**Need**
- Press shops and coil stores move dies and coils between bays that no single crane covers. Rails would cross forklift aisles.
- We want a battery-powered flatbed transfer cart that runs without track. A crane loads it and one operator walks beside it.
- The customer is an established builder of handling equipment who sells to order: 30 carts a year.

**Work**
- Payload 30 t; proof load 37.5 t, standing.
- 20 m/min loaded; slopes to 2%, held without power.
- 72 V supply and 10 kW of drive power, to suit site chargers and spares.
- Four hours per charge, with stops and empty returns.

**Size and floor**
- Platform at least 4.5 x 1.9 m, top at most 750 mm high.
- Outside at most 5.6 x 2.5 m; turns within an 11 m circle.
- At most 7 t empty, for the bay crane and its spreader.
- Indoor concrete: one wheel may stand 30 mm out of plane with the rest. Ground clearance at least 40 mm.

**Safety and upkeep**
- Wired or radio hand control. Handsets and charger are bought separately.
- No single fault may defeat the emergency stop.
- Detects a person 2 m ahead in either direction; light and sound warning at both ends.
- A dead cart can be towed without anybody reaching under it, and its brakes cannot be left off.
- Charges through a two-pole 175 A connector with two pilot contacts. The cart's contacts are dead when unplugged, and it cannot drive off while plugged in.
- Battery cells, fuses and switchgear are serviced from the side, with the cart on its wheels.

**Cost and making**
- Build cost at most €45,000.
- The maker is a steel fabricator with a machine shop. There is no money for press tools made for this cart, and the assembly bay has a crane but no pit.

The designer's answer:

**Three points on a bad floor**

Payload and cart come to 36.2 t, or 355 kN. My first question is how that reaches a floor where one wheel may be 30 mm out of plane. A stiff frame on four corners will not follow it: two opposite wheels would then share everything, 178 kN each. On a tread 400 mm across and 300 wide that is 1.5 MPa on diameter times width, and hot-cured polyurethane bears about 1.0 at this speed. So the cart stands on three points: two wheels at the control end, and a balance beam on a central pin at the other, with a caster at each end.

For steering I weigh four steered drive units against two fixed driven wheels that steer by their speed difference. Four units would also crab, but they double the motors and gearboxes and add steering drives. The €45,000 decides for two drives and passive casters.

Three points limit where the load may sit. I allow the centre of 30 t to lie 100 mm off the centre line and 300 mm from the middle. With the casters trailing outward, a drive wheel then carries 294 x 2,450 / 4,300 / 2 = 84 kN, plus 17 for the side offset and about 15 of the cart's own: 116 kN, or 0.97 MPa on the tread. With the casters trailing inward, each takes about 104 kN. Its two 150 mm treads see 0.87 MPa. In a pivot both casters trail to the same side, and one takes 203 x 810 / 1,360 = 121 kN: 1.0 MPa, with nothing in hand.

**A frame between wheel tops and load**

A plain slab is tempting for a welding shop. But 80 mm plate at 5.0 x 2.2 m weighs 6.9 t, which uses up the 7 t, and it sags about 23 mm under a central 30 t. I use a 14 mm deck on two box beams, in line with the drive wheels. Each has 10 mm webs 320 deep and a 384 x 20 flange. A point load at midspan gives 294 x 4.17 / 4 = 307 kN m, half to each beam. With the deck strip above it a beam has 2.63 million mm³, so the stress in that flange is about 58 MPa, and 73 at proof load. Seven channels across the cart carry the deck between the beams.

The hard place is behind the beams, where two 25 mm spine plates pass over the balance beam. They are notched for it, with 50 mm corner radii. I estimate 190 MPa there at proof load, and 260 if a bump stops one caster. S235 would yield in the second case, so the box beams, girder and spine are S355.

The balance beam rocks 2° each way on an 80 mm pin in two bronze bushes. Trailing casters push up 130 mm off the pin's middle, so one bush takes 208 x (1/2 + 130 / 140) = 297 kN, or 46 MPa on 80 x 80 mm. Whether the bronze bears that in a greased joint that rocks slowly isn't shown: its grade must be chosen for it, and its wear is to be tested. The beam is a closed box, because trailing casters twist it. I estimate 225 MPa at its worst weld corner at proof load. Each fork turns on a slewing ring rated at 450 kN static.

**Getting 36 t to move and stop**

I take 3% rolling resistance: 10.7 kN, plus 7.1 on the slope, or 1.8 kN m per wheel. A 5 kW motor gives 32 N m. Through 94:1 at 90% that is 2.7 kN m at the wheel, with 4.0 at peak, and the gearbox is rated at 4.3. At 1,500 rpm the wheel makes 16 rpm, which is 20 m/min. The helical-bevel gearbox hangs on the wheel shaft, so the motor lies along the cart. An arm with a rubber bush, 397 mm from the shaft, takes the reaction: 10 kN at peak.

Each driven wheel runs between two spherical roller bearings. It puts about 58 kN on each, of a static 375. The inboard one locates and the outboard one floats.

Spring-applied brakes of 35 N m on the motors hold 2 x 35 x 94 / 0.2 = 33 kN at the floor. For towing, a cross shaft presses both brake levers while somebody holds up a knob in the left skirt, with an estimated 60 N. Let go, it falls and the brakes close. The price is that a person must walk along and hold it.

**Energy that fits under the beams**

Level travel at full load takes 10.7 kN x 0.333 m/s / 0.8 = 4.45 kW, or 62 A. Lithium would save weight, but this cart can carry weight, and I doubt that the budget can carry lithium. Thirty-six sealed lead-acid cells of 250 Ah weigh 558 kg and store 18 kWh. Upright they would be 355 mm tall, and the beams' undersides are only 296 above the floor. So they lie on their sides in four trays with their poles outward, and slide out sideways. Slots high in the battery skirts let charging gas escape.

Both motors at rating draw 10,000 / 72 / 0.9 = 154 A, behind a 160 A fuse. The 70 mm² leads are meant to carry that only in short spells. Fuses and a lockable isolator sit in the left skirt, and controllers and contactor in a cabinet on the right. A diode keeps the charging poles dead, so the charger has to be started by hand. The pilot contacts take the supply off the safety relay while the lead is in. Cables run in lined clips under the cross channels and on a flat bar between the beams. Those for the far end go through a steel conduit.

The control box fills a recess in the end plate and pulls out 400 mm on drawer slides. It holds the radio receiver, the pendant socket and the safety relay. The stop chain has two channels, and the reset loop runs through the contactor's mirror contact.

**Thirty frames without press tools**

Plates are laser-cut, with simple bends, and profiles are sawn. Welding moves a frame this size, so the wheel bearings' seats, the pin's holes and the casters' seats are machined afterwards. Wheel cores and bearing housings are worth a foundry pattern: 180 cores and 120 housings a year. The cores part in the middle of the rim, with 1.2° of draft, and the treads are moulded on them. Wheel shafts, the pivot pin and the bearing covers are turned. Gearboxes, motors, brakes, bearings, slewing rings and switchgear are bought.

With a crane and no pit, the frame is built deck down. Complete wheel sets are lowered into it, then gear motors, balance beam, cabinet and fuse box. The cart is turned upright for the battery and control box. The cells are linked last, and the skirts close it.

**Against the brief**

- **Payload:** the frame holds by calculation inside the loading window, for a load spread over the cross channels; fatigue at the spine's notches and the balance beam's welds has to be worked out. The treads aren't shown to hold: 0.97 and 1.0 MPa use up a limit that I know only roughly, so their maker must confirm it or they must grow wider. The buyer has to be asked whether every load can be set within the window. A short coil may bear on few channels: 30 t at the middle of one makes 294 x 1.34 / 4 = 98 kN m, or about 420 MPa with its deck strip, in S235. A cradle that spreads the coil, or stronger channels, must be designed. The coil, the caster treads in a loaded pivot and the centred proof load are to be tested.
- **Speed, 72 V, 10 kW:** met. The buyer has yet to say whether the site's chargers can be started by hand.
- **2% slope:** met; it needs 1.8 of 2.7 kN m, and the brakes hold 33 kN against 7.1.
- **Four hours:** to be tested. I expect about 3.5 nonstop at full load, so it depends on the stops and empty returns.
- **Platform, height and outside:** met. The deck is 5.0 x 2.2 m at 650 mm, and the cart is 5,036 mm long over the key in its switch.
- **Turning:** a pivot about the drive axle sweeps 9.6 m. Loaded casters swing only while rolling, so the controls allow turning only with travel and the cart curves into its pivot. The room for that is to be tested.
- **Mass:** 6.2 t estimated; to be weighed.
- **Floor:** the beam rocks far enough for a driven wheel or a whole caster. With the casters turned toward each other, 30 mm needs about 1.6° of the 2°. But the tilt leaves 300 x 30 / 1,700 = 5 mm across a driven tread, and 160 x 30 / 1,360 = 3.5 mm between a caster's wheels; what the loaded edges then bear is still to be calculated. Missed for a step between the two wheels of one caster: they share a rigid axle, and one would carry everything. Each wheel must hang upright on an arm of its own, with a rocker that shares the load between the two arms. The fork has to grow wider and taller for it, and the deck may rise with it, within the 750 mm allowed. Clearance is 55 mm, under the gearboxes.
- **Hand control:** met.
- **Emergency stop:** two-channel; to be validated.
- **Detection and warning:** met by geometry. Each end has an alarm and a laser scanner that reaches 5 m; one infrared sensor might miss somebody in front of the deck's far corner. Seen from the scanner, that place 2 m ahead lies 36° to the side, and the window leaves 43° open. The full width is covered from about 1.5 m ahead; nearer, the far corner stays blind, and a guard for somebody who steps in there has to be found before release. Dark clothing is to be tested.
- **Towing:** missed. Somebody can prop the knob up and leave the brakes off. There is no towing eye, only the lifting rings, which a load may cover; the pull is to be tested. A sprung eye must replace the knob, so that only the towing pull opens the brakes. Its spring has to be worked out: it must give way under the 1.8 kN that rolls the empty cart, and the eye must bear the 18 kN of a full one on the slope.
- **Charging:** met for the two power poles. Missed for the pilot contacts, which still carry a 24 V signal when unplugged, and for the interlock once a pilot wire breaks. A switch that the charger's plug pushes open must take over: a broken wire then stops the cart, and the pilot contacts stay dead. The plug's two halves are alike in outline and leave a switch no face to be pushed by, so a lever at the mouth and its stroke have to be worked out.
- **Side service:** met for cells, fuses and the whole switchgear plate. Screws from below would put somebody under the cart, so the plate slides under three hooks at the back and has two screws at its front edge. With its devices it is about 80 mm tall, and the cabinet's opening is 192. Two screws press it less firmly on the cabinet's floor; its cooling is to be tested. Single switchgear devices have to come out through the cabinet's opening, under its roof; that is to be tested.
- **Cost:** not costed; parts and hours have to be priced first. Two drives, lead-acid cells, laser-cut plate and catalogue gear units serve it; the two laser scanners add to it.

The main weakness is the three-point stance. I estimate that little more than 2 t on a far corner of the empty cart rocks the deck onto a stop and lifts a drive wheel. Nothing senses this, so the loading window belongs on the rating plate. A load sensor at each drive wheel must sound the alarms before the crane lets go, even with the key off, and block travel. Where it sits, and at what load it speaks, have to be worked out.

You will not find the casters' arms, the towing eye, the charging plug's switch, the load sensors, the coil's cradle (or stronger channels) and the guard for the blind corner in the model that follows yet. All six hold up the release.

design.py (build123d, millimetres) builds the pieces and their assembly, and ends with product, the parts list, where each made piece names the folder of its shop programs. Its other words: bodies: what moves as one, the first standing still; joins: how the copies of a body hold; joints: a tree, each at 0 in the pose drawn; stops: copies that meet at the end of a range; couples: gears, screws, belts and cables; followers: pushed along until they touch; rolls: how it runs on the floor; order: each copy with the way it comes from, and how far; show: about six seconds of the product at work; along: threaded on before the wire is fixed; carries: the load of its use; yearly: how many are made in a year; spec: the ratings, loads, sizes and flows of such a product; drives: what moves each axis; tools: tool points with their payload; harnesses: wires and cables with their ends, holds and runs, cut to length. Part 1 of 6:

FILE: design.py
"""Trackless transfer cart, 30 t: two driven wheels at the control end, two twin casters on a balance beam at the other."""

import math

from build123d import *


# ---- Deck and skin
DECK_W, DECK_L, DECK_T, DECK_Z = 2200, 5000, 14, 650
UNDER = DECK_Z - DECK_T
THIN, WEB, MEDIUM, FLANGE, HEAVY = 6, 10, 16, 20, 25  # plate thicknesses of the frame
SHEET, SHEET_R = 2, 2  # enclosures and brackets: thickness, inside radius
END_IN = 2488  # inner face of the end plates
FRONT = -END_IN - THIN
EDGE_X = 1092
EDGE_H, EDGE_B, EDGE_T = 140, 60, 8  # channel round the deck's edge
BAND_Z = UNDER - EDGE_H
END_HALF, END_Z, END_R = 1070, 195, 25  # lower part of the end plates
RECESS_W, RECESS_Z = 600, 480
SENSOR_WINDOW = (-384, 337, 76, 82)  # middle, sill, width, height; the scanner sees 43 degrees to each side
PLUG_WINDOW = (-384, 260, 76, 42)
ALARM_WINDOW = (390, 305, 100, 84)
WINDOW_R = 10
FAR_T, FAR_WINDOW_X = 5, 230
FAR_POST_XS = (-995, -500, 0, 500, 995)
SKIRT_IN, SKIRT_T, SKIRT_Z, SKIRT_GAP = 1066, 3, 220, 2
BATTERY_Y, BATTERY_SKIRT_L = 300, 1240
SKIRT_JOINTS = [-END_IN, *[BATTERY_Y + k * BATTERY_SKIRT_L for k in (-1, 0, 1)], END_IN]
VENTS, VENT_PITCH, VENT_L, VENT_W, VENT_Z = 8, 30, 120, 10, 425  # 370 cm2 a side, at the top of the space in which charging gas rises
STENCIL_Z, STENCIL_HUB, STENCIL_RING, STENCIL_R, STENCIL_SLIT = 375, 40, (50, 68), 90, 5  # a wheel-shaped vent over each wheel
STENCIL_TOP, STENCIL_WINDOW = (212, 68, 30), (54, 24)  # width, height over the hub, drop at the ends; width, height
POST_W, POST_T, POST_Z, POST_HOLE, POST_ROWS = 60, 10, 320, 15, (340, 465)  # the cells pass under the posts
POCKET_X, POCKET_YS, POCKET_W, POCKET_L = 895, (-1480, 2320), 200, 180
POCKET_FRAME_L = 216
RING_BAR, RING_W, RING_L, RING_R, RING_Y = 22, 120, 100, 36, 40  # fold-down lifting ring, on its centre line
LUG_L, LUG_H = 84, 38

# ---- Frame
TRACK, AXLE_Y, WHEEL_D = 1700, 2150, 400
AXLE_Z = WHEEL_D / 2
BEAM_X, BEAM_H, BEAM_END = TRACK / 2, 320, 1660
BEAM_W = 2 * (EDGE_X - EDGE_B - BEAM_X)  # its outer web shuts the edge channel
BEAM_FLANGE_W = BEAM_W + 2 * WEB
BEAM_IN = BEAM_X - BEAM_W / 2
WEB_Z = UNDER - BEAM_H
BEAM_Z = WEB_Z - FLANGE
SNIPE = 20  # corners cut off a rib, to pass the seams
ROOT_GAP = 0.5
CROSS_H, CROSS_B, CROSS_T, CROSS_PITCH, CROSS_GAUGE = 200, 75, 9, 470, 40
CROSS_YS = [-1840 + k * CROSS_PITCH for k in range(7)]
CROSS_Z = UNDER - CROSS_H
GIRDER_Y = CROSS_YS[-1] + CROSS_PITCH
GIRDER_LIP = 15
DECK_RIB_X, DECK_RIB_H = 230, 100
BAY_RIB_ROOT, BAY_RIB_H, BAY_RIB_KNEE = 176, 80, 560
CHEEK_IN, CHEEK_LOW, CHEEK_TIE_Y = BEAM_W / 2 - HEAVY, 120, 250
SPOT_FACE, SPOT_FACE_D = 2, 290  # the housings' seats are milled after welding
CHEEK_HALF = END_IN - EDGE_B - AXLE_Y
BEAM_START = CHEEK_HALF - AXLE_Y
SPINE_IN, SPINE_NOTCH_Z, SPINE_HEEL = 130, 470, 2190
SPINE_NOTCH_R = 50  # trailing casters hang their whole load behind the notch
CONDUIT_D, CONDUIT_WALL, CONDUIT_HOLE, CONDUIT_X, CONDUIT_Z, CONDUIT_YS = 22, 2, 23, 45, 560, (-940, 2250)
CONDUIT_AXIS_Z = CONDUIT_Z + (CONDUIT_HOLE - CONDUIT_D) / 2  # it lies against the deck's side of its holes
CLIP_XS = (160, 310, 540, 620)  # cable clips under the cross beams
BRIDGE_Y, BRIDGE_W, BRIDGE_ROW = -1100, 100, 20  # a flat bar between the box beams carries the cables that cross the cart
BRIDGE_RUNS = {  # the bar's face, the row of screws, the cable's side of that row, and the clips' places
    "left phases": (-1, -1, -1, (330, -80)), "left hall": (-1, -1, 1, (400, 120, -160)), "left brake": (-1, 1, -1, (450, 80, -290)),
    "charge minus": (-1, 1, 1, (-420, 0, 390)), "feed": (1, 1, 1, (-370, -40, 280)), "battery minus": (1, 1, 1, (590,))}
CHEEK_CLIP_Z, SPINE_CLIP = 450, (2340, 470)

# ---- Wheels, along the axle from the middle of the tread
RIM_D, RIM_IN, WHEEL_WEB, CAST_R, DRAFT, TREAD_EDGE = 355, 290, 44, 16, 1.2, 6
DRIVE_W, DRIVE_HUB_L, DRIVE_HUB_D, HUB_BORE = 300, 140, 170, 100
CASTER_W, CASTER_HUB_D, CASTER_WAIST, CASTER_CROWN = 150, 160, 91, 1.5  # a crowned tread swivels more easily
TREAD_COMPOUND = "hot-cured NDI polyurethane, 95 Shore A"
HUB_KEY = (28, 16, 125, 10, 6.4)  # DIN 6885: width, height, length, depth in the shaft, depth in the hub
GEAR_KEY = (20, 12, 180, 7.5, 4.9)
MOTOR_KEY = (10, 8, 63, 5, 3.3)
BRAKE_KEY = (8, 7, 25, 4, 3.3)

# ---- Drive bearings, outboard is positive
BEARING_D, BEARING_OD, BEARING_W, BEARING_S, FLOAT = 90, 160, 40, 153, 1  # ISO 15 size 22218
SEAL_D, SEAL_OD, SEAL_W = 110, 130, 12  # DIN 3760
COVER_SEAL = (80, 100, 10)
HOUSING_IN, HOUSING_SEAT, HOUSING_OUT = 138, CHEEK_IN + HEAVY - SPOT_FACE, 200
HOUSING_SPIGOT, HOUSING_D, HOUSING_THROAT = 190, 286, 118
HOUSING_BOLTS = (125, 4, -15, 280)  # radius, count, first angle, arc
COVER_BOLTS = (90, 6, 30)
COVER_D, COVER_T, COVER_DOME, COVER_ROOM, COVER_END, NIPPLE_R = 200, 8, 146, 130, 227, 66
BLIND_DOME, BLIND_END = 158, 212
NUT_OD, NUT_W = 120, 16  # DIN 981 size KM18
SHAFT_ENDS, SHAFT_SHOULDER, SHAFT_THREAD = (-436, 202), -240, (-213, -195)
SHAFT_FILLET = 2  # at the step up to the hub's seat; the hub overhangs it and keeps the sleeve off it
CIRCLIP = (86.5, 3, 3.15)  # DIN 471 90 x 3: groove diameter, thickness, groove width
PRESS, SEAT, SLIP = 0.06, 0.02, 0.03  # on the diameter: in a hub, under a bearing, sliding

# ---- Gear motor, from the output's axis toward the motor
GEAR_W, GEAR_WALL, GEAR_BACK, GEAR_FRONT, GEAR_TOP, GEAR_FACE = 250, 25, 145, 320, 180, 410
HOLLOW_D, HOLLOW_OD, HOLLOW_L = 70, 95, 260
GEAR_X = BEAM_X + SHAFT_SHOULDER - HOLLOW_L / 2
STAGES = ((126, 30), (80, 20), (56, 10))  # pitch radii of wheel and pinion: 4.2 x 4 x 5.6 = 94
LAY_Y, LAY_Z = 135, 78
MOTOR_Z = LAY_Z - sum(STAGES[2])
MOTOR_FLANGE, MOTOR_FLANGE_T, MOTOR_SPIGOT, MOTOR_BOLTS = 300, 16, 230, (132.5, 4, 45)  # IEC 60072 FF265
MOTOR_SHAFT, MOTOR_SHAFT_L, MOTOR_D, MOTOR_L, ROTOR_D, STACK = 38, 80, 200, 320, 110, (80, 240)
TERMINAL_BOX_X, TERMINAL_BOX_END, MOTOR_LEAD_Y = 135, 290, 28
BRAKE_D, BRAKE_L, BRAKE_BORE, BRAKE_HUB, BRAKE_DISC, BRAKE_PLATE, BRAKE_GAP = 165, 66.3, 30, 48, 11, 10, 0.3
BRAKE_BOLTS, BRAKE_LEAD_X, BRAKE_CLOCK = (72.5, 3, 60), -45, 120  # turned by one screw, so that its lever points up and inboard
RELEASE_Z, RELEASE_YOKE, RELEASE_ROD, RELEASE_L = 50, (172, 184, 20), 12, 230  # the yoke's bore, outside and width
RELEASE_THROW = 12  # the disc is free from 7.5 degrees on
ARM_Y, ARM_Z, ARM_EYE_D, ARM_FOOT = 205, 340, 110, (340, 150, 20)  # the eye is 397 from the output: 10 kN at peak torque
ARM_BOLTS = [(side * 148, ARM_Y + way * 50) for side in (-1, 1) for way in (-1, 1)]
BUSH, BUSH_SLEEVE = (45, 80, 90), (24.5, 45, 100)  # bore, outside, length: 2.5 MPa on the rubber
CLEVIS_SHIM, CLEVIS_BOLT, CLEVIS_ACCESS = (25, 35, 2), (24, 180, 60), 60  # the bolt's thread, length and threaded length
CLEVIS_IN = BUSH_SLEEVE[2] / 2 + CLEVIS_SHIM[2]
WASHER_D, LOCK_WASHER = 90, (21.4, 30.7, 3.4)

# ---- Towing release: a cross shaft presses both brake levers while its knob in the left skirt is held up with 60 N; let go, the brakes close
RELEASE_AT, RELEASE_D, RELEASE_SWING, RELEASE_BOSS = (-1405, 470), 24, 26, 44
RELEASE_BORE = RELEASE_D + 0.5  # passes the painted bar
RELEASE_BUSH = (RELEASE_BORE, 30, 38, 2)  # bore, outside, flange and its thickness
RELEASE_END = BEAM_X + BEAM_W / 2 + RELEASE_BUSH[3] + 0.5  # handle and shim stand here, with 1 of end play
RELEASE_SHIM, SPRING_PIN = CLEVIS_SHIM, (6, 40, 1.2)  # the pin is ISO 8752: diameter, length, wall
FINGER_X, FINGER_L, FINGER_NOSE, FINGER_HEEL, FINGER_PLAY = 382, 103, 14, 50, 3  # the play lets the gear motor rock on its bush
HANDLE_BOSS = 36  # round, so that it turns clear of the edge channel and of the weld under it
HANDLE_L, HANDLE_TIP, RELEASE_BALL, RELEASE_SLOT = 310, 12, (32, 33), 20  # the ball's diameter, and its middle over the handle

# ---- Balance beam and casters
TRAIL, SWIVEL_X, ROCK = 130, 680, 2
SWIVEL_Y = AXLE_Y - TRAIL
PIVOT_Z, PIN_D, PIN_ENDS, PIVOT_GAP, PIVOT_R = 300, 80, (-145, 162), 117, 100
BOSS_D, BOSS_BORE, BOSS_L = 140, 100, 220
PIVOT_BUSH_L, THRUST_D, THRUST_T = 80, 130, 6
BUSH_BORE = PIN_D + 0.08  # pressing the bush in closes it by 0.045
KEEPER_L, KEEPER_H, KEEPER_DEPTH, KEEPER_HOLES = 120, 56, 12, ((-35, 64), (35, 64))
GREASE_Y = 70  # cross holes of the pin, under the middle of each bush
BALANCE_IN, BALANCE_STEP, BALANCE_END, PAD_TONGUE = 75, 490, 830, 350
BALANCE_KEEL, BALANCE_HAUNCH, BALANCE_WAIST, BALANCE_CREST = (240, 150), (425, 458), (185, 440), (780, 330)
BALANCE_LEDGE, BALANCE_BEND = 8, 3 * FLANGE  # the flanges stand back from the sides' edges, for their fillet welds
BALANCE_TIE_X, BALANCE_TIE_H, BALANCE_ACCESS, BALANCE_DRAIN = 755, 60.5, 28, 20
STOP_X, STOP_W, STOP_T, STOP_L = 490, 100, 12, 2 * PIVOT_GAP
TWIN, SHIM = 80, 1  # the shims are chosen to fill the welded fork
FORK_Z, FORK_IN, FORK_PLATE, FORK_TOP, FORK_EYE_R = 415, 2 * TWIN + SHIM, (420, 400, 125), 280, 75
SLEW_OD, SLEW_RACE, SLEW_BORE, SLEW_H, SLEW_STEP, SLEW_BALL = 400, 318, 230, 50, 8, 18
SLEW_OUTER_BOLTS, SLEW_INNER_BOLTS, SLEW_SINK = (182.5, 12, 15), (132.5, 8, 22.5), 13
SPIGOT_H, FORK_SPIGOT, PAD_SPIGOT, PAD_SEAT_W = 3, SLEW_RACE + 1.8, SLEW_BORE - 0.2, 63  # both seats are milled after welding, flat to 0.1
SLEW_Z = FORK_Z + HEAVY - SPIGOT_H
PAD_Z, PAD_D, PAD_W = SLEW_Z + SLEW_H - SPIGOT_H, 320, 230
TAPER_D, TAPER_W, TAPER_CUP, TAPER_S = 65, 23, 17.5, 37  # ISO 355 size 32013
TAPER_SHOULDER = 72  # the largest abutment at a 32013 cone's small face that clears its cage
END_PLAY = 0.1  # each hub is measured with its cups pressed in, and its shim chosen to leave this
CONE_S, SHIM_RING, CONE_SHIM = TAPER_S + END_PLAY / 2, (TAPER_D + 0.1, 85, SHIM), (TAPER_D + 0.1, TAPER_SHOULDER, SHIM)
HUB_SEAL, CUP_SEAT = (80, HUB_BORE, 10), HUB_BORE - PRESS
AXLE_HEAD_D, AXLE_HEAD_H, AXLE_FLATS, AXLE_NUT = 85, 12, 75, (60, 80, 11)  # the nut is DIN 981 size KM12

# ---- Battery: four trays under the box beams; the cells lie with their poles outward and slide out sideways
CELL, CELL_GAP, TRAY_CELLS = (111, 171, 330), 7, 9
CELL_PITCH = CELL[0] + CELL_GAP
POLE_Y, POLE_H, LINK_W, LINK_T, LINK_SLOT = 30, 25, 26, 4, 13
TRAY_X, TRAY_Z, TRAY_W, TRAY_T, TRAY_R, TRAY_PITCH = 660, 109, 352, 6, 8, 1300
TRAY_L, TRAY_FRONT = TRAY_CELLS * CELL_PITCH + CELL_GAP, TRAY_X + TRAY_W
TRAY_YS = (BATTERY_Y - TRAY_PITCH / 2, BATTERY_Y + TRAY_PITCH / 2)
PAD_T, PAD_FITTED, PAD_H, CELL_SPACER_L = 10, 8, 26, 280
CELL_X, CELL_Z = TRAY_X + TRAY_T + PAD_FITTED, TRAY_Z + TRAY_T + CELL[1] / 2
HANGER_T, HANGER_R, HANGER_END = 8, 12, TRAY_L / 2 + 97
TRAY_BOLTS = [(TRAY_L / 2 + 62, side * 110) for side in (-1, 1)]
SKID_H, SKID_RAMP, SKID_SCREW_YS = 30, 40, (-450, -150, 150, 450)
GUARD_STEP, GUARD_X, GUARD_TOP, GUARD_L = 147, 1052, 285, 1290  # the battery cover
HANGER_CLIP_Z, LEAD_CLIP_X, LEAD_CLIP_YS, LINK_CLIP_XS, LINK_CLIP_Y = 80, 780, (-1030, -1100), (-850, -285, 285, 850), 1605

# ---- Power cabinet under the right box beam, with its cover in the skirt; heights are from the top of its mounting plate
CABINET_XS, CABINET_Y, CABINET_L, CABINET_H, CABINET_T = (715, 1044), -1430, 800, 200, 4
CABINET_EAR, CABINET_BOLTS = 37, [(x, CABINET_Y + side * (CABINET_L / 2 + 23)) for x in (760, 1014) for side in (-1, 1)]
MOUNT_X, MOUNT_W, MOUNT_L, MOUNT_T = 900, 280, 770, 8
MOUNT_SCREW_YS, HOOK_YS = (-1575, -1430), (-1760, -1430, -1100)  # the plate is screwed at its front edge, and hooked at its back
CABINET_FLOOR = -MOUNT_T - CABINET_T
WALL_H = CABINET_FLOOR + CABINET_H - THIN
GLAND_WALL, COVER_RIM = 3, 18  # of cabinet and fuse box
GASKET_T, SPACER = 3, (6.4, 12, 2)  # the spacers stop the cover when the gasket is squeezed by a third
STUD_PITCH, STUD_H, FOOT_T, FOOT_Y, BAR_W, BAR_T = 80, 60, 5, 32, 30, 4
CONTROLLER_X, CONTROLLER_YS, CONTROLLER, CONTROLLER_FEET = 938, (-1135, -1320), (180, 200, 50), (164, 184)
PLUS_Y, MINUS_Y, PHASE_Y, PHASE_PITCH, SOCKET_AT = 75, 25, -65, 40, (55, -15)
CONTACTOR_Y, MONITOR_Y, MONITOR_SOCKET = -1538, -1455, 10
SWITCHGEAR = {"Main contactor": (CONTROLLER_X + PLUS_Y - STUD_PITCH / 2, CONTACTOR_Y), "Battery monitor": (CONTROLLER_X + MINUS_Y - STUD_PITCH / 2, MONITOR_Y)}
CONVERTER_AT, CONVERTER, CONVERTER_FEET, CONVERTER_SOCKET = (830, -1680), (100, 180, 45), (84, 164), 50
BOARD_AT, BOARD, BOARD_HOLES, STANDOFF_H = (980, -1700), (220, 110, 1.6), (70, 100, 4, 2), 10
PLUG_ROW, CAN = 38, ("CAN_H", "CAN_L")
BOARD_PLUGS = {  # J1 onward: place on the board, and the net of each pin
    "supply": (94, PLUG_ROW, ("+24V", "GND")),
    "trunk": (56, -PLUG_ROW, ("KEY", "CLEAR", "ALARM", "NEAR", "FAR", *CAN, "RUN", "COIL", "START", "RESET", "BRAKE", "BRAKES", "GND", "+24V", "+24V")),
    "left controller": (-52, PLUG_ROW, ("RUN", "GND", *CAN)), "right controller": (-25, PLUG_ROW, ("RUN", "GND", *CAN)),
    "monitor": (2, PLUG_ROW, ("KEY", "GND", *CAN)), "contactor": (29, PLUG_ROW, ("COIL", "GND", "START", "RESET")),
    "left brake": (52, PLUG_ROW, ("LIFT", "GND")), "right brake": (70, PLUG_ROW, ("LIFT", "GND")),
    "sensor": (-32, -PLUG_ROW, ("KEY", "GND", "NEAR")), "far sensor": (-92, -PLUG_ROW, ("KEY", "GND", "FAR")),
    "alarm": (4, -PLUG_ROW, ("HORN", "GND")), "far alarm": (-73, -PLUG_ROW, ("HORN", "GND")), "pilot": (-13, -PLUG_ROW, ("PILOT", "GND"))}
POWER_GLAND_H, PHASE_GLAND_H, TRUNK_GLAND_H, SIGNAL_GLAND_H = 68, 72, 120, 145
CABINET_GLANDS = {  # in the back wall: each cable's gland, its place along the cart and its height
    "charge minus": ("Charge gland", -1055, PHASE_GLAND_H), "battery minus": ("Battery gland", MONITOR_Y, POWER_GLAND_H),
    "main in": ("Battery gland", CONTACTOR_Y, POWER_GLAND_H), "control in": ("Control gland", -1590, 100),
    "left phases": ("Phase gland", CONTROLLER_YS[0], PHASE_GLAND_H), "right phases": ("Phase gland", CONTROLLER_YS[1], PHASE_GLAND_H),
    **{lead: ("Signal gland", y, SIGNAL_GLAND_H) for lead, y in (("left brake", -1055), ("left hall", -1095), ("right brake", -1225), ("right hall", -1265),
                                                                  ("sensor", -1660), ("pilot", -1695), ("alarm", -1730))},
    "far sensor": ("Far end gland", -1595, SIGNAL_GLAND_H), "far alarm": ("Far end gland", -1625, SIGNAL_GLAND_H), "trunk": ("Trunk gland", -1790, TRUNK_GLAND_H)}
CABINET_BAR = (1000, 170)  # the tie bar, under the roof and in reach with the cover off
CABINET_TIES = {  # each tie's place along the bar, and its bundle's middle beside and below the bar
    "switchgear": ((-1605, 0, 11), (-1520, 0, 10), (-1450, 0, 9.5), (-1265, 0, 6.5)),
    "left brake": [(y, 6, 0) for y in (-1630, -1400, -1130)], "right brake": [(y, -6, 0) for y in (-1650, -1480)], "feed": [(-1500, 0, -6)]}

# ---- Fuse box in the left skirt: x along the cart, y downward, z outward from its back wall
FUSE_BOX_AT, FUSE_BOX_L, FUSE_BOX_W, FUSE_BOX_H = (-950, -1555), 500, 182, 100
FUSE_COVER_H = FUSE_BOX_H + SPACER[2]
FUSE_RIM = (FUSE_BOX_L + 2 * (GLAND_WALL + COVER_RIM), FUSE_BOX_W + 2 * COVER_RIM, 4)  # length, height, screws along it
CABINET_RIM = (CABINET_L + 2 * COVER_RIM, CABINET_H + 2 * COVER_RIM, 6)
FUSE_EAR, FUSE_BOX_BOLTS = 312, ((298, 24), (298, 64))  # along the box, and out from its back wall
BUS_CORNER, FUSE_BAR_L = (-60, STUD_PITCH / 2), 40
FUSES = {"Main fuse": (100, -BUS_CORNER[1]), "Isolator": (-20, -BUS_CORNER[1]), "Charge diode": (100, BUS_CORNER[1]), "Charge fuse": (-20, BUS_CORNER[1]),
         "Control fuse": (-180, BUS_CORNER[1])}
FUSE_GLANDS = {"battery plus": ("Battery gland", -46, POWER_GLAND_H), "main out": ("Battery gland", 0, POWER_GLAND_H), "charge plus": ("Charge gland", 46, POWER_GLAND_H),
               "control out": ("Control gland", 0, 25)}
ISOLATOR_NECK, ISOLATOR_SPINDLE, ISOLATOR_TOP, PADLOCK_HOLE = 40, 20, FUSE_COVER_H + 6, (6.5, 12.5, 12)  # diameter, radius, height
FOAM_T, FOAM_FITTED = 6, 4

# ---- Control box, from the middle of its lower front edge
BOX_W, BOX_H, BOX_Z, LID_RIM, LID_GAP = 560, 229, 204, 24, 0.5
BOX_D, BOX_LIP, BOX_SIDE_LIP, BOX_RIM_T = 340, 24, 14, 3  # a closed rim is welded on the walls
BOX_WALL_H = BOX_H - FOAM_FITTED - BOX_RIM_T
LID_GASKET, DRAIN_AT = (BOX_W - 4, BOX_D - 10, 10), (0, 310)  # the gasket's outside and width; the lock squeezes it by a third
ROW_Z = 121
KEY_X, GAUGE_X, SELECTOR_X, PENDANT_X, PULL_Z = -197, -98, 98, 188, 176
KNOBS = ((243, 108), (243, 54))
SWITCH_HOLE, GAUGE_HOLE, PENDANT_HOLE, PENDANT_SCREWS, POT_HOLE, POT_TAB = 22.3, 52.5, 24.5, 30, 8.3, 11.5  # the switch holes are IEC 60947-5-1
LATCH_Z, LATCH_L, LATCH_W, LATCH_T, LATCH_D, LATCH_THROW, KEEP_X, KEEP_L = 38, 122, 38, 1.5, 8, 20, 38, 14
LATCH_SCREWS_X, LATCH_SCREW_Y = (-10, -112), 13
LOCK_Y, LOCK_SCREW_X, LOCK_T, LOCK_D, LOCK_CAM = 42, 35, 4, 19, 26
HINGE_X, HINGE_L, HINGE_AXIS, HINGE_HOLE_X, HINGE_HOLE_OUT, LID_OPEN = 170, 60, (BOX_D + 4, BOX_H + 6), 18, 22, 103.6
RUNNER_L, RUNNER_T, RUNNER_SHEET, RUNNER_Z, RUNNER_Y, RUNNER_HOLES = 400, 12.7, 1.2, 130, 20, (37, 165, 293)
RUNNER_X = BOX_W / 2 + RUNNER_T
RUNNER_SHIM = 3  # chosen after painting, so that each slide has 12.7 to 13.2
RUNNER_BOLT_YS, RUNNER_BOLT_Z, RUNNER_CLIP = (-2380, -2290, -2060), 530, (-2270, 430)
RAIL_Y, RAIL_L, RAIL_SCREW_X, RAIL_H = 205, 526, 257, 7.5  # EN 60715
PLC_NETS = ("BRAKE", "ALARM", "NEAR", "FAR", *CAN)
TERMINAL_NETS = (*["KEY"] * 4, *["+24V"] * 2, "COIL", "RUN", "BRAKES", *["START"] * 2, *["GND"] * 5, "RESET", *["CLEAR"] * 2, *PLC_NETS)
TERMINALS, TERMINAL_PITCH = len(TERMINAL_NETS), 4.2
MODULE_XS = {"Radio receiver": -200, "Programmable controller": -63, "Safety relay": 58, "Circuit breaker": 112, "Terminal row": 191}
TERMINALS_X = MODULE_XS["Terminal row"]
TIES = ((-170, 8), (-105, 9), (-45, 10), (20, 10.5), (75, 11), (140, 11), (215, 7))  # place on the tie bar, height of the bundle over it
MODULE_H, MODULE_SOCKET_Y, TERMINAL_H, TERMINAL_Y = 62, -30, 44, 14
TIE_BAR_D, TIE_BAR_Y, TIE_BAR_Z, BOX_GLAND_Z, AERIAL_AT = 6, 115, 120, 160, (-130, 295)  # the aerial hangs in the open, below the skirts
SENSOR_BRACKET, ALARM_BRACKET = (68, 21, 70, (-22, 0, 22)), (92, 28, 78, (-26, 26))  # width, lip, shelf, screws
LIP_SCREW_Y, DEVICE_Z, DEVICE_SCREW_X = -13, -40, 16
PLUG, PLUG_BOLT_X, PLUG_BOLT_Y, SHELF = (54, 80, 25), 14.3, 50, (100, 75)  # housing and poles as Anderson SB175
PILOT_D, PILOT_ZS = 2.4, (16, 20)  # two pilot contacts between the poles

# ---- Tooling holes, by which a piece is screwed to the mill's table
TOOLING_D, CORE_TOOLING = 6.6, (115, 4, 45)
CHEEK_TOOLING, PIVOT_TOOLING = ((-175, 20), (175, 20), (0, 190)), ((-90, 0), (90, 0))
FORK_TOOLING, SEAT_TOOLING = ((-100, 100), (0, 100)), (80, 4, 45)

# ---- Fasteners
PITCH = {3: 0.5, 4: 0.7, 5: 0.8, 6: 1, 8: 1.25, 10: 1.5, 12: 1.75, 16: 2, 20: 2.5, 24: 3}
CLEAR = {3: 3.4, 4: 4.5, 5: 5.5, 6: 6.6, 8: 9, 10: 11, 12: 13.5, 16: 17.5, 20: 22}
HEX_HEAD = {6: (10, 4), 8: (13, 5.3), 10: (16, 6.4), 12: (18, 7.5), 16: (24, 10), 20: (30, 12.5), 24: (36, 15)}  # ISO 4017
BUTTON_HEAD = {3: (5.7, 1.65), 4: (7.6, 2.2), 5: (9.5, 2.75), 6: (10.5, 3.3)}  # ISO 7380
CLINCH_HOLE, CLINCH_BODY = {3: 4.2, 4: 5.4}, {3: (6.3, 1.5), 4: (7.9, 2)}
LOCK_NUTS, CONE_WASHER = {6: (10, 5.2, 9, 7), 8: (13, 6.8, 11.5, 9.2), 24: (36, 21.5, 33.8, 28.7)}, (18, 2)  # ISO 7040, DIN 6908
GLANDS = {"Control gland": (12, 15, 19, 5), "Far end gland": (12, 15, 19, 5), "Signal gland": (16, 20, 22, 6), "Charge gland": (20, 24, 26, 9.5),
          "Trunk gland": (20, 24, 26, 12), "Battery gland": (25, 30, 30, 16.5), "Phase gland": (32, 36, 35, 21)}  # thread, spanner, height, and the one cable that it seals
GLAND_HOLE, VENT_HOLE = {name: size[0] + 0.3 for name, size in GLANDS.items()}, 12.3
CLIPS = {"Signal clip": 6, "Trunk clip": 12, "Far end clip": 10, "Lead clip": 10, "Charge clip": 20, "Battery clip": 16, "Feed clip": 22, "Phase clip": 22}  # the bundle that each holds
CLIP_T = 2

X, Y, Z = Vector(1, 0, 0), Vector(0, 1, 0), Vector(0, 0, 1)
SIDES = (-1, 1)
CUT = Mode.SUBTRACT


# ---- Features that many pieces share
def outline(*corners, plane=Plane.XY):
    """A sketch through corners; a third number rounds that corner."""
    with BuildSketch(plane) as shape:
        with BuildLine():
            Polyline(*[corner[:2] for corner in corners], close=True)
        make_face()
        for u, v, radius in (corner for corner in corners if len(corner) == 3):
            fillet(shape.vertices().sort_by_distance((u, v, 0))[0], radius)
    return shape.sketch


def mirrored(*half):
    """The corners of a symmetric outline, from those of its right half."""
    return [*half, *[(-u, *rest) for u, *rest in reversed(half)]]


def beside(path, distance):
    """The corners of a line that runs on the left of a path, each with the sense in which it turns there."""
    points = [Vector(*corner[:2]) for corner in path]
    ways = [(b - a).normalized() for a, b in zip(points, points[1:])]
    for point, before, after in zip(points, [ways[0], *ways], [*ways, ways[-1]]):
        at = point + Z.cross(before + after) * (distance / (1 + before.dot(after)))
        yield at.X, at.Y, before.cross(after).Z


def bent(path, thick, radius, plane):
    """The section of a bent sheet, from the corners of its middle line."""
    left, right = [[(u, v, radius + thick * (turn * side < 0)) if abs(turn) > 0.01 else (u, v) for u, v, turn in beside(path, side * thick / 2)] for side in (1, -1)]
    return outline(*left, *reversed(right), plane=plane)


def contour(start, *steps, inside=False, edge=1):
    """A turned contour (radius, z) through steps of (diameter, end), with its outstanding edges chamfered."""
    way, points = -1 if inside else 1, []
    for k, (d, end) in enumerate(steps):
        before, after = (min(edge, way * (d - steps[n][0]) / 4) if 0 <= n < len(steps) else edge for n in (k - 1, k + 1))
        points += [(d / 2 - way * before, start), (d / 2, start + before)] if before > 0 else [(d / 2, start)]
        points += [(d / 2, end - after), (d / 2 - way * after, end)] if after > 0 else [(d / 2, end)]
        start = end
    return points


def turned(outer, inner=None):
    """Revolves what lies between two contours."""
    revolve(outline(*outer, *reversed(inner or [(0, outer[0][1]), (0, outer[-1][1])]), plane=Plane.XZ), Axis.Z)


def rod(d, start, end, *at, plane=Plane.XY, mode=Mode.ADD):
    """Round bosses or holes square to a plane."""
    with Locations(*[plane.location * Pos(u, v, (start + end) / 2) for u, v in at or [(0, 0)]]):
        Cylinder(d / 2, abs(end - start), mode=mode)


def holes(d, *at):
    """Holes through a plate."""
    rod(d, -HEAVY, HEAVY, *at, mode=CUT)


def block(xs, ys, zs, mode=Mode.ADD):
    """A box between limits; a single number is a width about the middle."""
    spans = [s if isinstance(s, tuple) else (-s / 2, s / 2) for s in (xs, ys, zs)]
    with Locations(tuple((a + b) / 2 for a, b in spans)):
        Box(*[abs(b - a) for a, b in spans], mode=mode)


def hexagon(flats, start, end, mode=Mode.ADD):
    with BuildSketch(Plane.XY.offset(start)) as shape:
        RegularPolygon(flats / 2, 6, major_radius=False)
    extrude(shape.sketch, end - start, mode=mode)


def rounded(width, length, radius, start, end, at=(0, 0), mode=Mode.ADD):
    with BuildSketch(Plane.XY.offset(start)) as shape:
        with Locations(at):
            RectangleRounded(width, length, radius)
    extrude(shape.sketch, end - start, mode=mode)


def keyseat(key, d, middle):
    """A closed keyway on the +y side of a shaft along z."""
    with BuildSketch(Plane((0, d / 2 - key[3], middle), x_dir=Z, z_dir=Y)) as seat:
        SlotOverall(key[2], key[0])
    extrude(seat.sketch, key[1], mode=CUT)


def circle_of(radius, count, first=0, arc=360):
    return [(radius * math.cos(a), radius * math.sin(a)) for a in (math.radians(first + k * arc / count) for k in range(count))]


def grid_of(across, along, columns=2, rows=2):
    return [((i - (columns - 1) / 2) * across, (j - (rows - 1) / 2) * along) for i in range(columns) for j in range(rows)]


def rim_screws(length, height, columns):
    across, up = length - COVER_RIM, height - COVER_RIM
    return grid_of(across / (columns - 1), up, columns, 2) + grid_of(across, 0, 2, 1)


def window(middle, sill, width, height):
    left, right, top = middle - width / 2, middle + width / 2, sill + height
    extrude(outline((left, sill), (right, sill), (right, top, WINDOW_R), (left, top, WINDOW_R)), THIN, both=True, mode=CUT)


ALONG_Y = Plane((0, 0, 0), x_dir=Z, z_dir=Y)  # points on it are (z, x)


# ---- Deck and skin; a plate lies in XY, half of its thickness to each side
def make_deck():
    with BuildPart() as deck:
        Box(DECK_W, DECK_L, DECK_T)
        for at in ((side * POCKET_X, y) for side in SIDES for y in POCKET_YS):
            rounded(POCKET_W, POCKET_L, WINDOW_R, -DECK_T, DECK_T, at, CUT)
    return deck.part


END_OUTLINE = mirrored((END_HALF, END_Z, END_R), (END_HALF, BAND_Z), (EDGE_X, BAND_Z), (EDGE_X, UNDER))


def make_control_end_plate():
    with BuildPart() as plate:
        extrude(outline(*END_OUTLINE), THIN / 2, both=True)
        block(RECESS_W, (0, RECESS_Z), 2 * THIN, CUT)
        for opening in (SENSOR_WINDOW, PLUG_WINDOW, ALARM_WINDOW):
            window(*opening)
        for (middle, sill, *_), bracket in ((SENSOR_WINDOW, SENSOR_BRACKET), (ALARM_WINDOW, ALARM_BRACKET)):
            holes(5, *[(middle + x, sill + LIP_SCREW_Y) for x in bracket[3]])
        holes(4, *[(-BOX_W / 2 - KEEP_X, BOX_Z + LATCH_Z + side * LATCH_SCREW_Y) for side in SIDES])
    return plate.part


def make_far_end_plate():
    """Carries the edge band round the far end."""
    with BuildPart() as plate:
        block(2 * EDGE_X, (BAND_Z, UNDER), FAR_T)
    return plate.part


def far_screws(side):
    return [(side * (x + POST_HOLE), z) for x in FAR_POST_XS if x >= 0 for z in POST_ROWS]


def far_panel(side, opening, bracket):
    """Two meet in a seam on the centre line."""
    seam, edge, top, middle = side * SKIRT_GAP / 2, side * END_HALF, BAND_Z - SKIRT_GAP, side * FAR_WINDOW_X
    with BuildPart() as panel:
        extrude(outline((seam, END_Z), (edge, END_Z, END_R), (edge, top), (seam, top)), FAR_T / 2, both=True)
        window(middle, *opening[1:])
        holes(5, *[(middle + x, opening[1] + LIP_SCREW_Y) for x in bracket[3]])
        holes(7.5, *far_screws(side))
    return panel.part


def make_far_sensor_panel():
    return far_panel(-1, SENSOR_WINDOW, SENSOR_BRACKET)


def make_far_alarm_panel():
    return far_panel(1, ALARM_WINDOW, ALARM_BRACKET)


def skirt_screws(start, end, middle=True):
    return [(y, z) for y in (start + POST_HOLE, *[(start + end) / 2] * middle, end - POST_HOLE) for z in POST_ROWS]


SKIRT_SPANS = {"Switch skirt": SKIRT_JOINTS[:2], "Wheel skirt": SKIRT_JOINTS[:2], "Battery skirt": (-BATTERY_SKIRT_L / 2, BATTERY_SKIRT_L / 2),
               "Caster skirt": (*SKIRT_JOINTS[-2:], False)}


def skirt_panel(name):
    start, end, *_ = SKIRT_SPANS[name]
    top = BAND_Z - SKIRT_GAP
    rounded(end - start - SKIRT_GAP, top - SKIRT_Z, SKIRT_T, -SKIRT_T / 2, SKIRT_T / 2, ((start + end) / 2, (SKIRT_Z + top) / 2))
    holes(7.5, *skirt_screws(*SKIRT_SPANS[name]))


def wheel_stencil(y):
    (width, top, drop), slit = STENCIL_TOP, STENCIL_SLIT
    with BuildSketch(Plane((y, STENCIL_Z, 0))) as stencil:
        for (inner, outer), end in (((STENCIL_R - slit, STENCIL_R), top - drop - slit), (STENCIL_RING, 0)):
            Circle(outer)
            Circle(inner, mode=CUT)
            with Locations((0, end)):
                Rectangle(2 * outer + slit, outer + slit, align=(Align.CENTER, Align.MIN), mode=CUT)
        with PolarLocations(STENCIL_R, 3, 218, 156):  # bridges
            Rectangle(4 * slit, slit, mode=CUT)
        Rectangle(slit, 2 * STENCIL_R, mode=CUT)
        with Locations((0, top - drop)):
            Rectangle(width, drop, align=(Align.CENTER, Align.MIN))
            Rectangle(width - 2 * slit, drop - slit, align=(Align.CENTER, Align.MIN), mode=CUT)
        with Locations((0, top)):
            Rectangle(STENCIL_WINDOW[0] + 2 * slit, drop, align=(Align.CENTER, Align.MAX), mode=CUT)
            Rectangle(*STENCIL_WINDOW, align=(Align.CENTER, Align.MAX))
        Circle(STENCIL_HUB / 2)
    extrude(stencil.sketch, SKIRT_T, both=True, mode=CUT)


def make_wheel_skirt():
    """Its notch leaves the power cabinet's cover free."""
    with BuildPart() as skirt:
        skirt_panel("Wheel skirt")
        wheel_stencil(-AXLE_Y)
        window(CABINET_Y, 0, CABINET_RIM[0] + 2 * WINDOW_R, POST_Z)
    return skirt.part


def make_switch_skirt():
    """Its notch leaves the fuse box's cover free, and the towing release's knob runs in its slot."""
    with BuildPart() as skirt:
        skirt_panel("Switch skirt")
        wheel_stencil(-AXLE_Y)
        window(FUSE_BOX_AT[1], 0, FUSE_RIM[0] + 2 * WINDOW_R, POST_Z)
        with BuildSketch():
            with BuildLine(mode=Mode.PRIVATE):
                swing = CenterArc(RELEASE_AT, HANDLE_L, -RELEASE_SWING, RELEASE_SWING)
            SlotArc(swing, RELEASE_SLOT)
        extrude(amount=SKIRT_T, both=True, mode=CUT)
    return skirt.part


def make_caster_skirt():
    with BuildPart() as skirt:
        skirt_panel("Caster skirt")
        wheel_stencil(AXLE_Y)
    return skirt.part


def make_battery_skirt():
    with BuildPart() as skirt:
        skirt_panel("Battery skirt")
        with BuildSketch():
            with Locations(*[(side * BATTERY_SKIRT_L / 4, VENT_Z) for side in SIDES]), GridLocations(VENT_PITCH, 0, VENTS, 1):
                SlotOverall(VENT_L, VENT_W, rotation=90)
        extrude(amount=SKIRT_T, both=True, mode=CUT)
    return skirt.part


def make_skirt_post():
    with BuildPart() as post:
        block(POST_W, (POST_Z, BAND_Z), POST_T)
        holes(6, *[(side * POST_HOLE, z) for side in SIDES for z in POST_ROWS])
    return post.part


def channel(length, height, flange, wall):
    """A channel along x with its back on z = 0; +y is its lower flange."""
    block(length, height, (0, flange))  # a rolled one has round roots and tapered flanges
    block(length, height - 2 * wall, (wall, flange), CUT)


def make_edge_channel():
    with BuildPart() as beam:
        channel(2 * END_IN, EDGE_H, EDGE_B, EDGE_T)
    return beam.part


def make_end_beam():
    with BuildPart() as beam:
        channel(2 * (EDGE_X - EDGE_B), EDGE_H, EDGE_B, EDGE_T)
    return beam.part


def make_pocket_frame():
    with BuildPart() as plate:
        Box(BEAM_W, POCKET_FRAME_L, HEAVY)
        rounded(POCKET_W, POCKET_L, WINDOW_R, -HEAVY, HEAVY, (POCKET_X - BEAM_X, 0), CUT)
    return plate.part


def make_pocket_floor():
    with BuildPart() as plate:
        Box(BEAM_W, POCKET_FRAME_L, FLANGE)
    return plate.part


def make_lifting_lug():
    with BuildPart() as lug:
        extrude(outline(*mirrored((LUG_L / 2, 0), (LUG_L / 2, LUG_H, 30))), HEAVY / 2, both=True)
        holes(RING_BAR + 1, (0, RING_BAR / 2))
        block(RING_BAR + 1, (0, RING_BAR / 2), HEAVY, CUT)
    return lug.part


def make_plug_shelf():
    with BuildPart() as shelf:
        block(SHELF[0], (0, SHELF[1]), THIN)
        holes(CLEAR[6], *[(side * PLUG_BOLT_X, PLUG_BOLT_Y) for side in SIDES])
    return shelf.part


# ---- Frame
def make_beam_web():
    with BuildPart() as web:
        block((BEAM_START, BEAM_END), (WEB_Z, UNDER), WEB)
        block(tuple(POCKET_YS[0] + side * (POCKET_FRAME_L / 2 + ROOT_GAP) for side in SIDES), (UNDER - HEAVY - FLANGE, UNDER), WEB, CUT)
        holes(RELEASE_BUSH[1], RELEASE_AT)
    return web.part


def make_beam_flange():
    with BuildPart() as flange:
        block(BEAM_FLANGE_W, (BEAM_START, BEAM_END), FLANGE)
        holes(16, *[(TRAY_X + TRAY_W / 2 + v - BEAM_X, y + side * u) for y in TRAY_YS for side in SIDES for u, v in TRAY_BOLTS])
        holes(8, *[(h - FUSE_BOX_AT[0] - BEAM_X, FUSE_BOX_AT[1] + side * u) for side in SIDES for u, h in FUSE_BOX_BOLTS])
        holes(8, *[(x - BEAM_X, y) for x, y in CABINET_BOLTS])
        holes(6, *[(LEAD_CLIP_X - BEAM_X, y) for y in LEAD_CLIP_YS], (LINK_CLIP_XS[-1] - BEAM_X, LINK_CLIP_Y))
    return flange.part


def sniped(width, height, thick):
    extrude(outline(*mirrored((width / 2 - SNIPE, -height), (width / 2, SNIPE - height), (width / 2, -SNIPE), (width / 2 - SNIPE, 0))), thick / 2, both=True)


def make_beam_rib():
    with BuildPart() as rib:
        sniped(BEAM_W - 2 * WEB, BEAM_H, WEB)
    return rib.part


def make_cheek_tie():
    with BuildPart() as tie:
        sniped(2 * CHEEK_IN, BEAM_H, WEB)
    return tie.part


def make_girder_rib():
    with BuildPart() as rib:
        sniped(BEAM_END - GIRDER_Y - 2 * MEDIUM, BEAM_H, HEAVY)
    return rib.part


def make_wheel_cheek(faced=True):
    """Its saddle bears on the spigot of a bearing housing; the origin is on the axle."""
    with BuildPart() as cheek:
        low = CHEEK_LOW - AXLE_Z
        extrude(outline(*mirrored((HOUSING_D / 2 + 20, low, 20), (CHEEK_HALF, BEAM_Z - AXLE_Z), (CHEEK_HALF, UNDER - AXLE_Z))), HEAVY / 2, both=True)
        holes(HOUSING_SPIGOT, (0, 0))
        block(HOUSING_SPIGOT, (low, 0), HEAVY, CUT)
        if faced:
            rod(SPOT_FACE_D, HEAVY / 2 - SPOT_FACE, HEAVY, mode=CUT)
            block(SPOT_FACE_D, (low, 0), (HEAVY / 2 - SPOT_FACE, HEAVY), CUT)
        holes(20, *circle_of(*HOUSING_BOLTS))
        holes(6, (0, CHEEK_CLIP_Z - AXLE_Z))
        holes(TOOLING_D, *CHEEK_TOOLING)
    return cheek.part


def make_cross_beam():
    with BuildPart() as beam:
        channel(2 * BEAM_IN, CROSS_H, CROSS_B, CROSS_T)
        holes(CONDUIT_HOLE, (CONDUIT_X, CROSS_Z + CROSS_H / 2 - CONDUIT_Z))
        rod(6, 0, CROSS_H, *[(CROSS_GAUGE, side * x) for x in CLIP_XS for side in SIDES], plane=ALONG_Y, mode=CUT)
    return beam.part


def make_cable_bridge():
    with BuildPart() as bridge:
        Box(2 * BEAM_X - BEAM_FLANGE_W, BRIDGE_W, WEB)
        holes(6, *[(x, row * BRIDGE_ROW) for _, row, _, places in BRIDGE_RUNS.values() for x in places])
    return bridge.part


def make_deck_rib():
    with BuildPart() as rib:
        block((CROSS_T, CROSS_PITCH), (-DECK_RIB_H, 0), WEB)
        block((0, CROSS_B + 1), (-CROSS_T - 1, 0), WEB, CUT)
    return rib.part


def make_bay_rib():
    """In line with a pivot cheek; a pair carries a stop block, and takes its load to the spine."""
    with BuildPart() as rib:
        root, tip = SPINE_IN + HEAVY, EDGE_X - EDGE_T
        extrude(outline((root, -BAY_RIB_ROOT), (BAY_RIB_KNEE, -BAY_RIB_H, 200), (tip, -BAY_RIB_H), (tip, 0), (root, 0)), HEAVY / 2, both=True)
        block((EDGE_X - EDGE_B - 1, EDGE_X), (-EDGE_T - 1, 0), HEAVY, CUT)
    return rib.part


def make_outrigger():
    with BuildPart() as rib:
        block((BEAM_X + BEAM_W / 2, SKIRT_IN - POST_T), (POST_Z, BAND_Z), WEB)
    return rib.part


def make_girder_web():
    with BuildPart() as web:
        block(2 * BEAM_IN, (WEB_Z, UNDER), MEDIUM)
        holes(CONDUIT_HOLE, (CONDUIT_X, CONDUIT_Z))
    return web.part


def make_girder_flange():
    with BuildPart() as flange:
        block(2 * BEAM_X - BEAM_FLANGE_W, (GIRDER_Y - GIRDER_LIP, BEAM_END), FLANGE)
        holes(6, *[(x, LINK_CLIP_Y) for x in LINK_CLIP_XS[1:-1]])
    return flange.part


def make_spine_plate():
    """Reaches from the girder over the balance beam to the end beam."""
    with BuildPart() as plate:
        near, far, end = SWIVEL_Y - PIVOT_GAP, SWIVEL_Y + PIVOT_GAP, END_IN - EDGE_B
        extrude(outline((BEAM_END, BEAM_Z), (near, BEAM_Z), (near, SPINE_NOTCH_Z, SPINE_NOTCH_R), (far, SPINE_NOTCH_Z, SPINE_NOTCH_R), (far, BEAM_Z),
                        (SPINE_HEEL, BEAM_Z), (end, BAND_Z), (end, UNDER), (BEAM_END, UNDER)), HEAVY / 2, both=True)
        block((end, END_IN - EDGE_T), (BAND_Z + EDGE_T + 1, UNDER - EDGE_T - 1), HEAVY)
        holes(6, SPINE_CLIP)
    return plate.part


def make_pivot_cheek():
    with BuildPart() as cheek:
        extrude(outline(*mirrored((SPINE_IN, -PIVOT_R, 90), (SPINE_IN, UNDER - PIVOT_Z))), HEAVY / 2, both=True)
        holes(PIN_D, (0, 0))
        holes(12, *KEEPER_HOLES)
        holes(TOOLING_D, *PIVOT_TOOLING)
        holes(CONDUIT_HOLE, (CONDUIT_X, CONDUIT_Z - PIVOT_Z))
    return cheek.part


def make_stop_block():
    with BuildPart() as stop:
        Box(STOP_W, STOP_L, STOP_T)
    return stop.part


ARM_EYE = (ARM_Y - AXLE_Y, ARM_Z + AXLE_Z)


def make_box_hanger():
    with BuildPart() as hanger:
        block((EDGE_B - END_IN, CROSS_YS[0]), (BAND_Z, UNDER), WEB)
        holes(8, *[(y, RUNNER_BOLT_Z) for y in RUNNER_BOLT_YS])
        holes(CLEVIS_ACCESS, ARM_EYE)  # passes the torque arm's bolt and its socket
    return hanger.part


def make_torque_lug():
    """A pair makes the torque arm's clevis; each spans from the end beam to the first cross beam."""
    with BuildPart() as lug:
        block((EDGE_B - END_IN, CROSS_YS[0]), (BAND_Z, UNDER), MEDIUM)
        holes(CLEVIS_SHIM[0], ARM_EYE)
    return lug.part


def make_conduit():
    with BuildPart() as tube:
        rod(CONDUIT_D, *CONDUIT_YS)
        rod(CONDUIT_D - 2 * CONDUIT_WALL, *CONDUIT_YS, mode=CUT)
    return tube.part


# ---- Wheels
def rim_edge(width):
    """The core's radius at its side: it is drafted from the parting in its middle."""
    return RIM_D / 2 - width / 2 * math.tan(math.radians(DRAFT))


def wheel_section(width, hub_d, hub_l):
    """Half the section of a cast core: hub, flat web and rim."""
    lean = math.tan(math.radians(4))
    side = [(0, hub_l / 2), (hub_d / 2, hub_l / 2), (hub_d / 2 + (hub_l - WHEEL_WEB) / 2 * lean, WHEEL_WEB / 2, CAST_R),
            (RIM_IN / 2 - (width - WHEEL_WEB) / 2 * lean, WHEEL_WEB / 2, CAST_R), (RIM_IN / 2, width / 2), (rim_edge(width), width / 2)]
    return outline(*side, (RIM_D / 2, 0), *[(r, -z, *rest) for r, z, *rest in reversed(side)], plane=Plane.XZ)


def hub_bore(bore):
    revolve(outline(*bore, (0, bore[-1][1]), (0, bore[0][1]), plane=Plane.XZ), Axis.Z, mode=CUT)

def make_drive_wheel_core():
    with BuildPart() as core:
        revolve(wheel_section(DRIVE_W, DRIVE_HUB_D, DRIVE_HUB_L), Axis.Z)
        hub_bore(contour(-DRIVE_HUB_L / 2, (HUB_BORE, DRIVE_HUB_L / 2), inside=True))
        block(HUB_KEY[0], (0, HUB_BORE / 2 + HUB_KEY[4]), DRIVE_HUB_L, CUT)
        holes(TOOLING_D, *circle_of(*CORE_TOOLING))
    return core.part


def make_caster_wheel_core():
    with BuildPart() as core:
        revolve(wheel_section(CASTER_W, CASTER_HUB_D, CASTER_W), Axis.Z)
        hub_bore(contour(-CASTER_W / 2, (CUP_SEAT, CASTER_W / 2), inside=True))
        rod(CASTER_HUB_D, -TAPER_S, TAPER_S)  # the shoulder between the bearing cups
        rod(CASTER_WAIST, -TAPER_S, TAPER_S, mode=CUT)
        holes(TOOLING_D, *circle_of(*CORE_TOOLING))
    return core.part


def tread(width, crown=0):
    with BuildPart() as tyre:
        shoulder = WHEEL_D / 2 - crown
        side = [(rim_edge(width), width / 2), (shoulder - TREAD_EDGE, width / 2), (shoulder, width / 2 - TREAD_EDGE)]
        corners = [*[(r, -z) for r, z in reversed(side)], (RIM_D / 2, 0), *side]
        with BuildSketch(Plane.XZ):
            with BuildLine():
                Polyline(*corners, close=not crown)
                if crown:
                    ThreePointArc(corners[-1], (WHEEL_D / 2, 0), corners[0])
            make_face()
        revolve(axis=Axis.Z)
    return tyre.part


def make_drive_tread():
    return tread(DRIVE_W)


def make_caster_tread():
    return tread(CASTER_W, CASTER_CROWN)


# ---- Drive sets
LOCK_NUT_S = -BEARING_S - BEARING_W
CIRCLIP_S = BEARING_S + FLOAT + BEARING_W
GEAR_KEY_S = (SHAFT_ENDS[0] + SHAFT_SHOULDER) / 2
SHAFT_RELIEF = (BEARING_D - 3, SHAFT_THREAD[1], SHAFT_THREAD[1] + 5)
SLEEVE_SEAT = (BEARING_D + SEAT, SHAFT_FILLET - DRIVE_HUB_L / 2)
SHAFT_STEPS = ((HOLLOW_D - SLIP, SHAFT_SHOULDER), (COVER_SEAL[0], SHAFT_THREAD[0]), (BEARING_D, SHAFT_RELIEF[2] - 1), SLEEVE_SEAT,
               (HUB_BORE + PRESS, DRIVE_HUB_L / 2), (SEAL_D, BEARING_S + FLOAT), (BEARING_D + SEAT, SHAFT_ENDS[1]))
SHAFT_TAP = (20, 40, 50)  # thread, its depth, depth drilled


def groove(d, start, end):
    revolve(outline((d / 2, start), (d, start), (d, end), (d / 2, end), plane=Plane.XZ), Axis.Z, mode=CUT)


def make_drive_shaft():
    with BuildPart() as shaft:
        turned(contour(SHAFT_ENDS[0], *SHAFT_STEPS))
        fillet(shaft.edges().filter_by(GeomType.CIRCLE).sort_by_distance((0, SLEEVE_SEAT[0] / 2, SLEEVE_SEAT[1]))[0], SHAFT_FILLET)
        groove(*SHAFT_RELIEF)
        groove(CIRCLIP[0], CIRCLIP_S, CIRCLIP_S + CIRCLIP[2])
        keyseat(HUB_KEY, HUB_BORE, 0)
        keyseat(GEAR_KEY, HOLLOW_D, GEAR_KEY_S)
        rod(SHAFT_TAP[0], SHAFT_ENDS[0], SHAFT_ENDS[0] + SHAFT_TAP[1], mode=CUT)
        rod(SHAFT_TAP[0] - PITCH[SHAFT_TAP[0]], SHAFT_ENDS[0], SHAFT_ENDS[0] + SHAFT_TAP[2], mode=CUT)
    return shaft.part


def sleeve(bore, d, length):
    return contour(0, (d, length), edge=0.5), contour(0, (bore, length), inside=True, edge=0.5)


SHAFT_SLEEVE = sleeve(BEARING_D + 0.1, SEAL_D, BEARING_S - DRIVE_HUB_L / 2)
HOUSING = (contour(HOUSING_IN, (HOUSING_SPIGOT - 0.1, HOUSING_SEAT), (HOUSING_D, HOUSING_OUT)),
           contour(HOUSING_IN, (SEAL_OD, HOUSING_IN + SEAL_W), (HOUSING_THROAT, BEARING_S), (BEARING_OD, HOUSING_OUT), inside=True))
COVER_TAP = (8, 15, 19)
BLIND_COVER = (contour(CIRCLIP_S + FLOAT, (BEARING_OD - 0.1, HOUSING_OUT), (COVER_D, HOUSING_OUT + COVER_T), (BLIND_DOME, BLIND_END)),
               [(74, CIRCLIP_S + FLOAT), (74, SHAFT_ENDS[1] + 3), (0, SHAFT_ENDS[1] + 3), (0, BLIND_END)])
SEAL_COVER = (contour(-LOCK_NUT_S + 0.1, (BEARING_OD - 0.1, HOUSING_OUT), (COVER_D, HOUSING_OUT + COVER_T), (COVER_DOME, COVER_END)),
              contour(-LOCK_NUT_S + 0.1, (146, HOUSING_OUT), (COVER_ROOM, COVER_END - 13), (COVER_SEAL[0] + 6, COVER_END - COVER_SEAL[2]), (COVER_SEAL[1], COVER_END), inside=True))
DOME_NIPPLE_R = 58


def make_shaft_sleeve():
    with BuildPart() as ring:
        turned(*SHAFT_SLEEVE)
    return ring.part
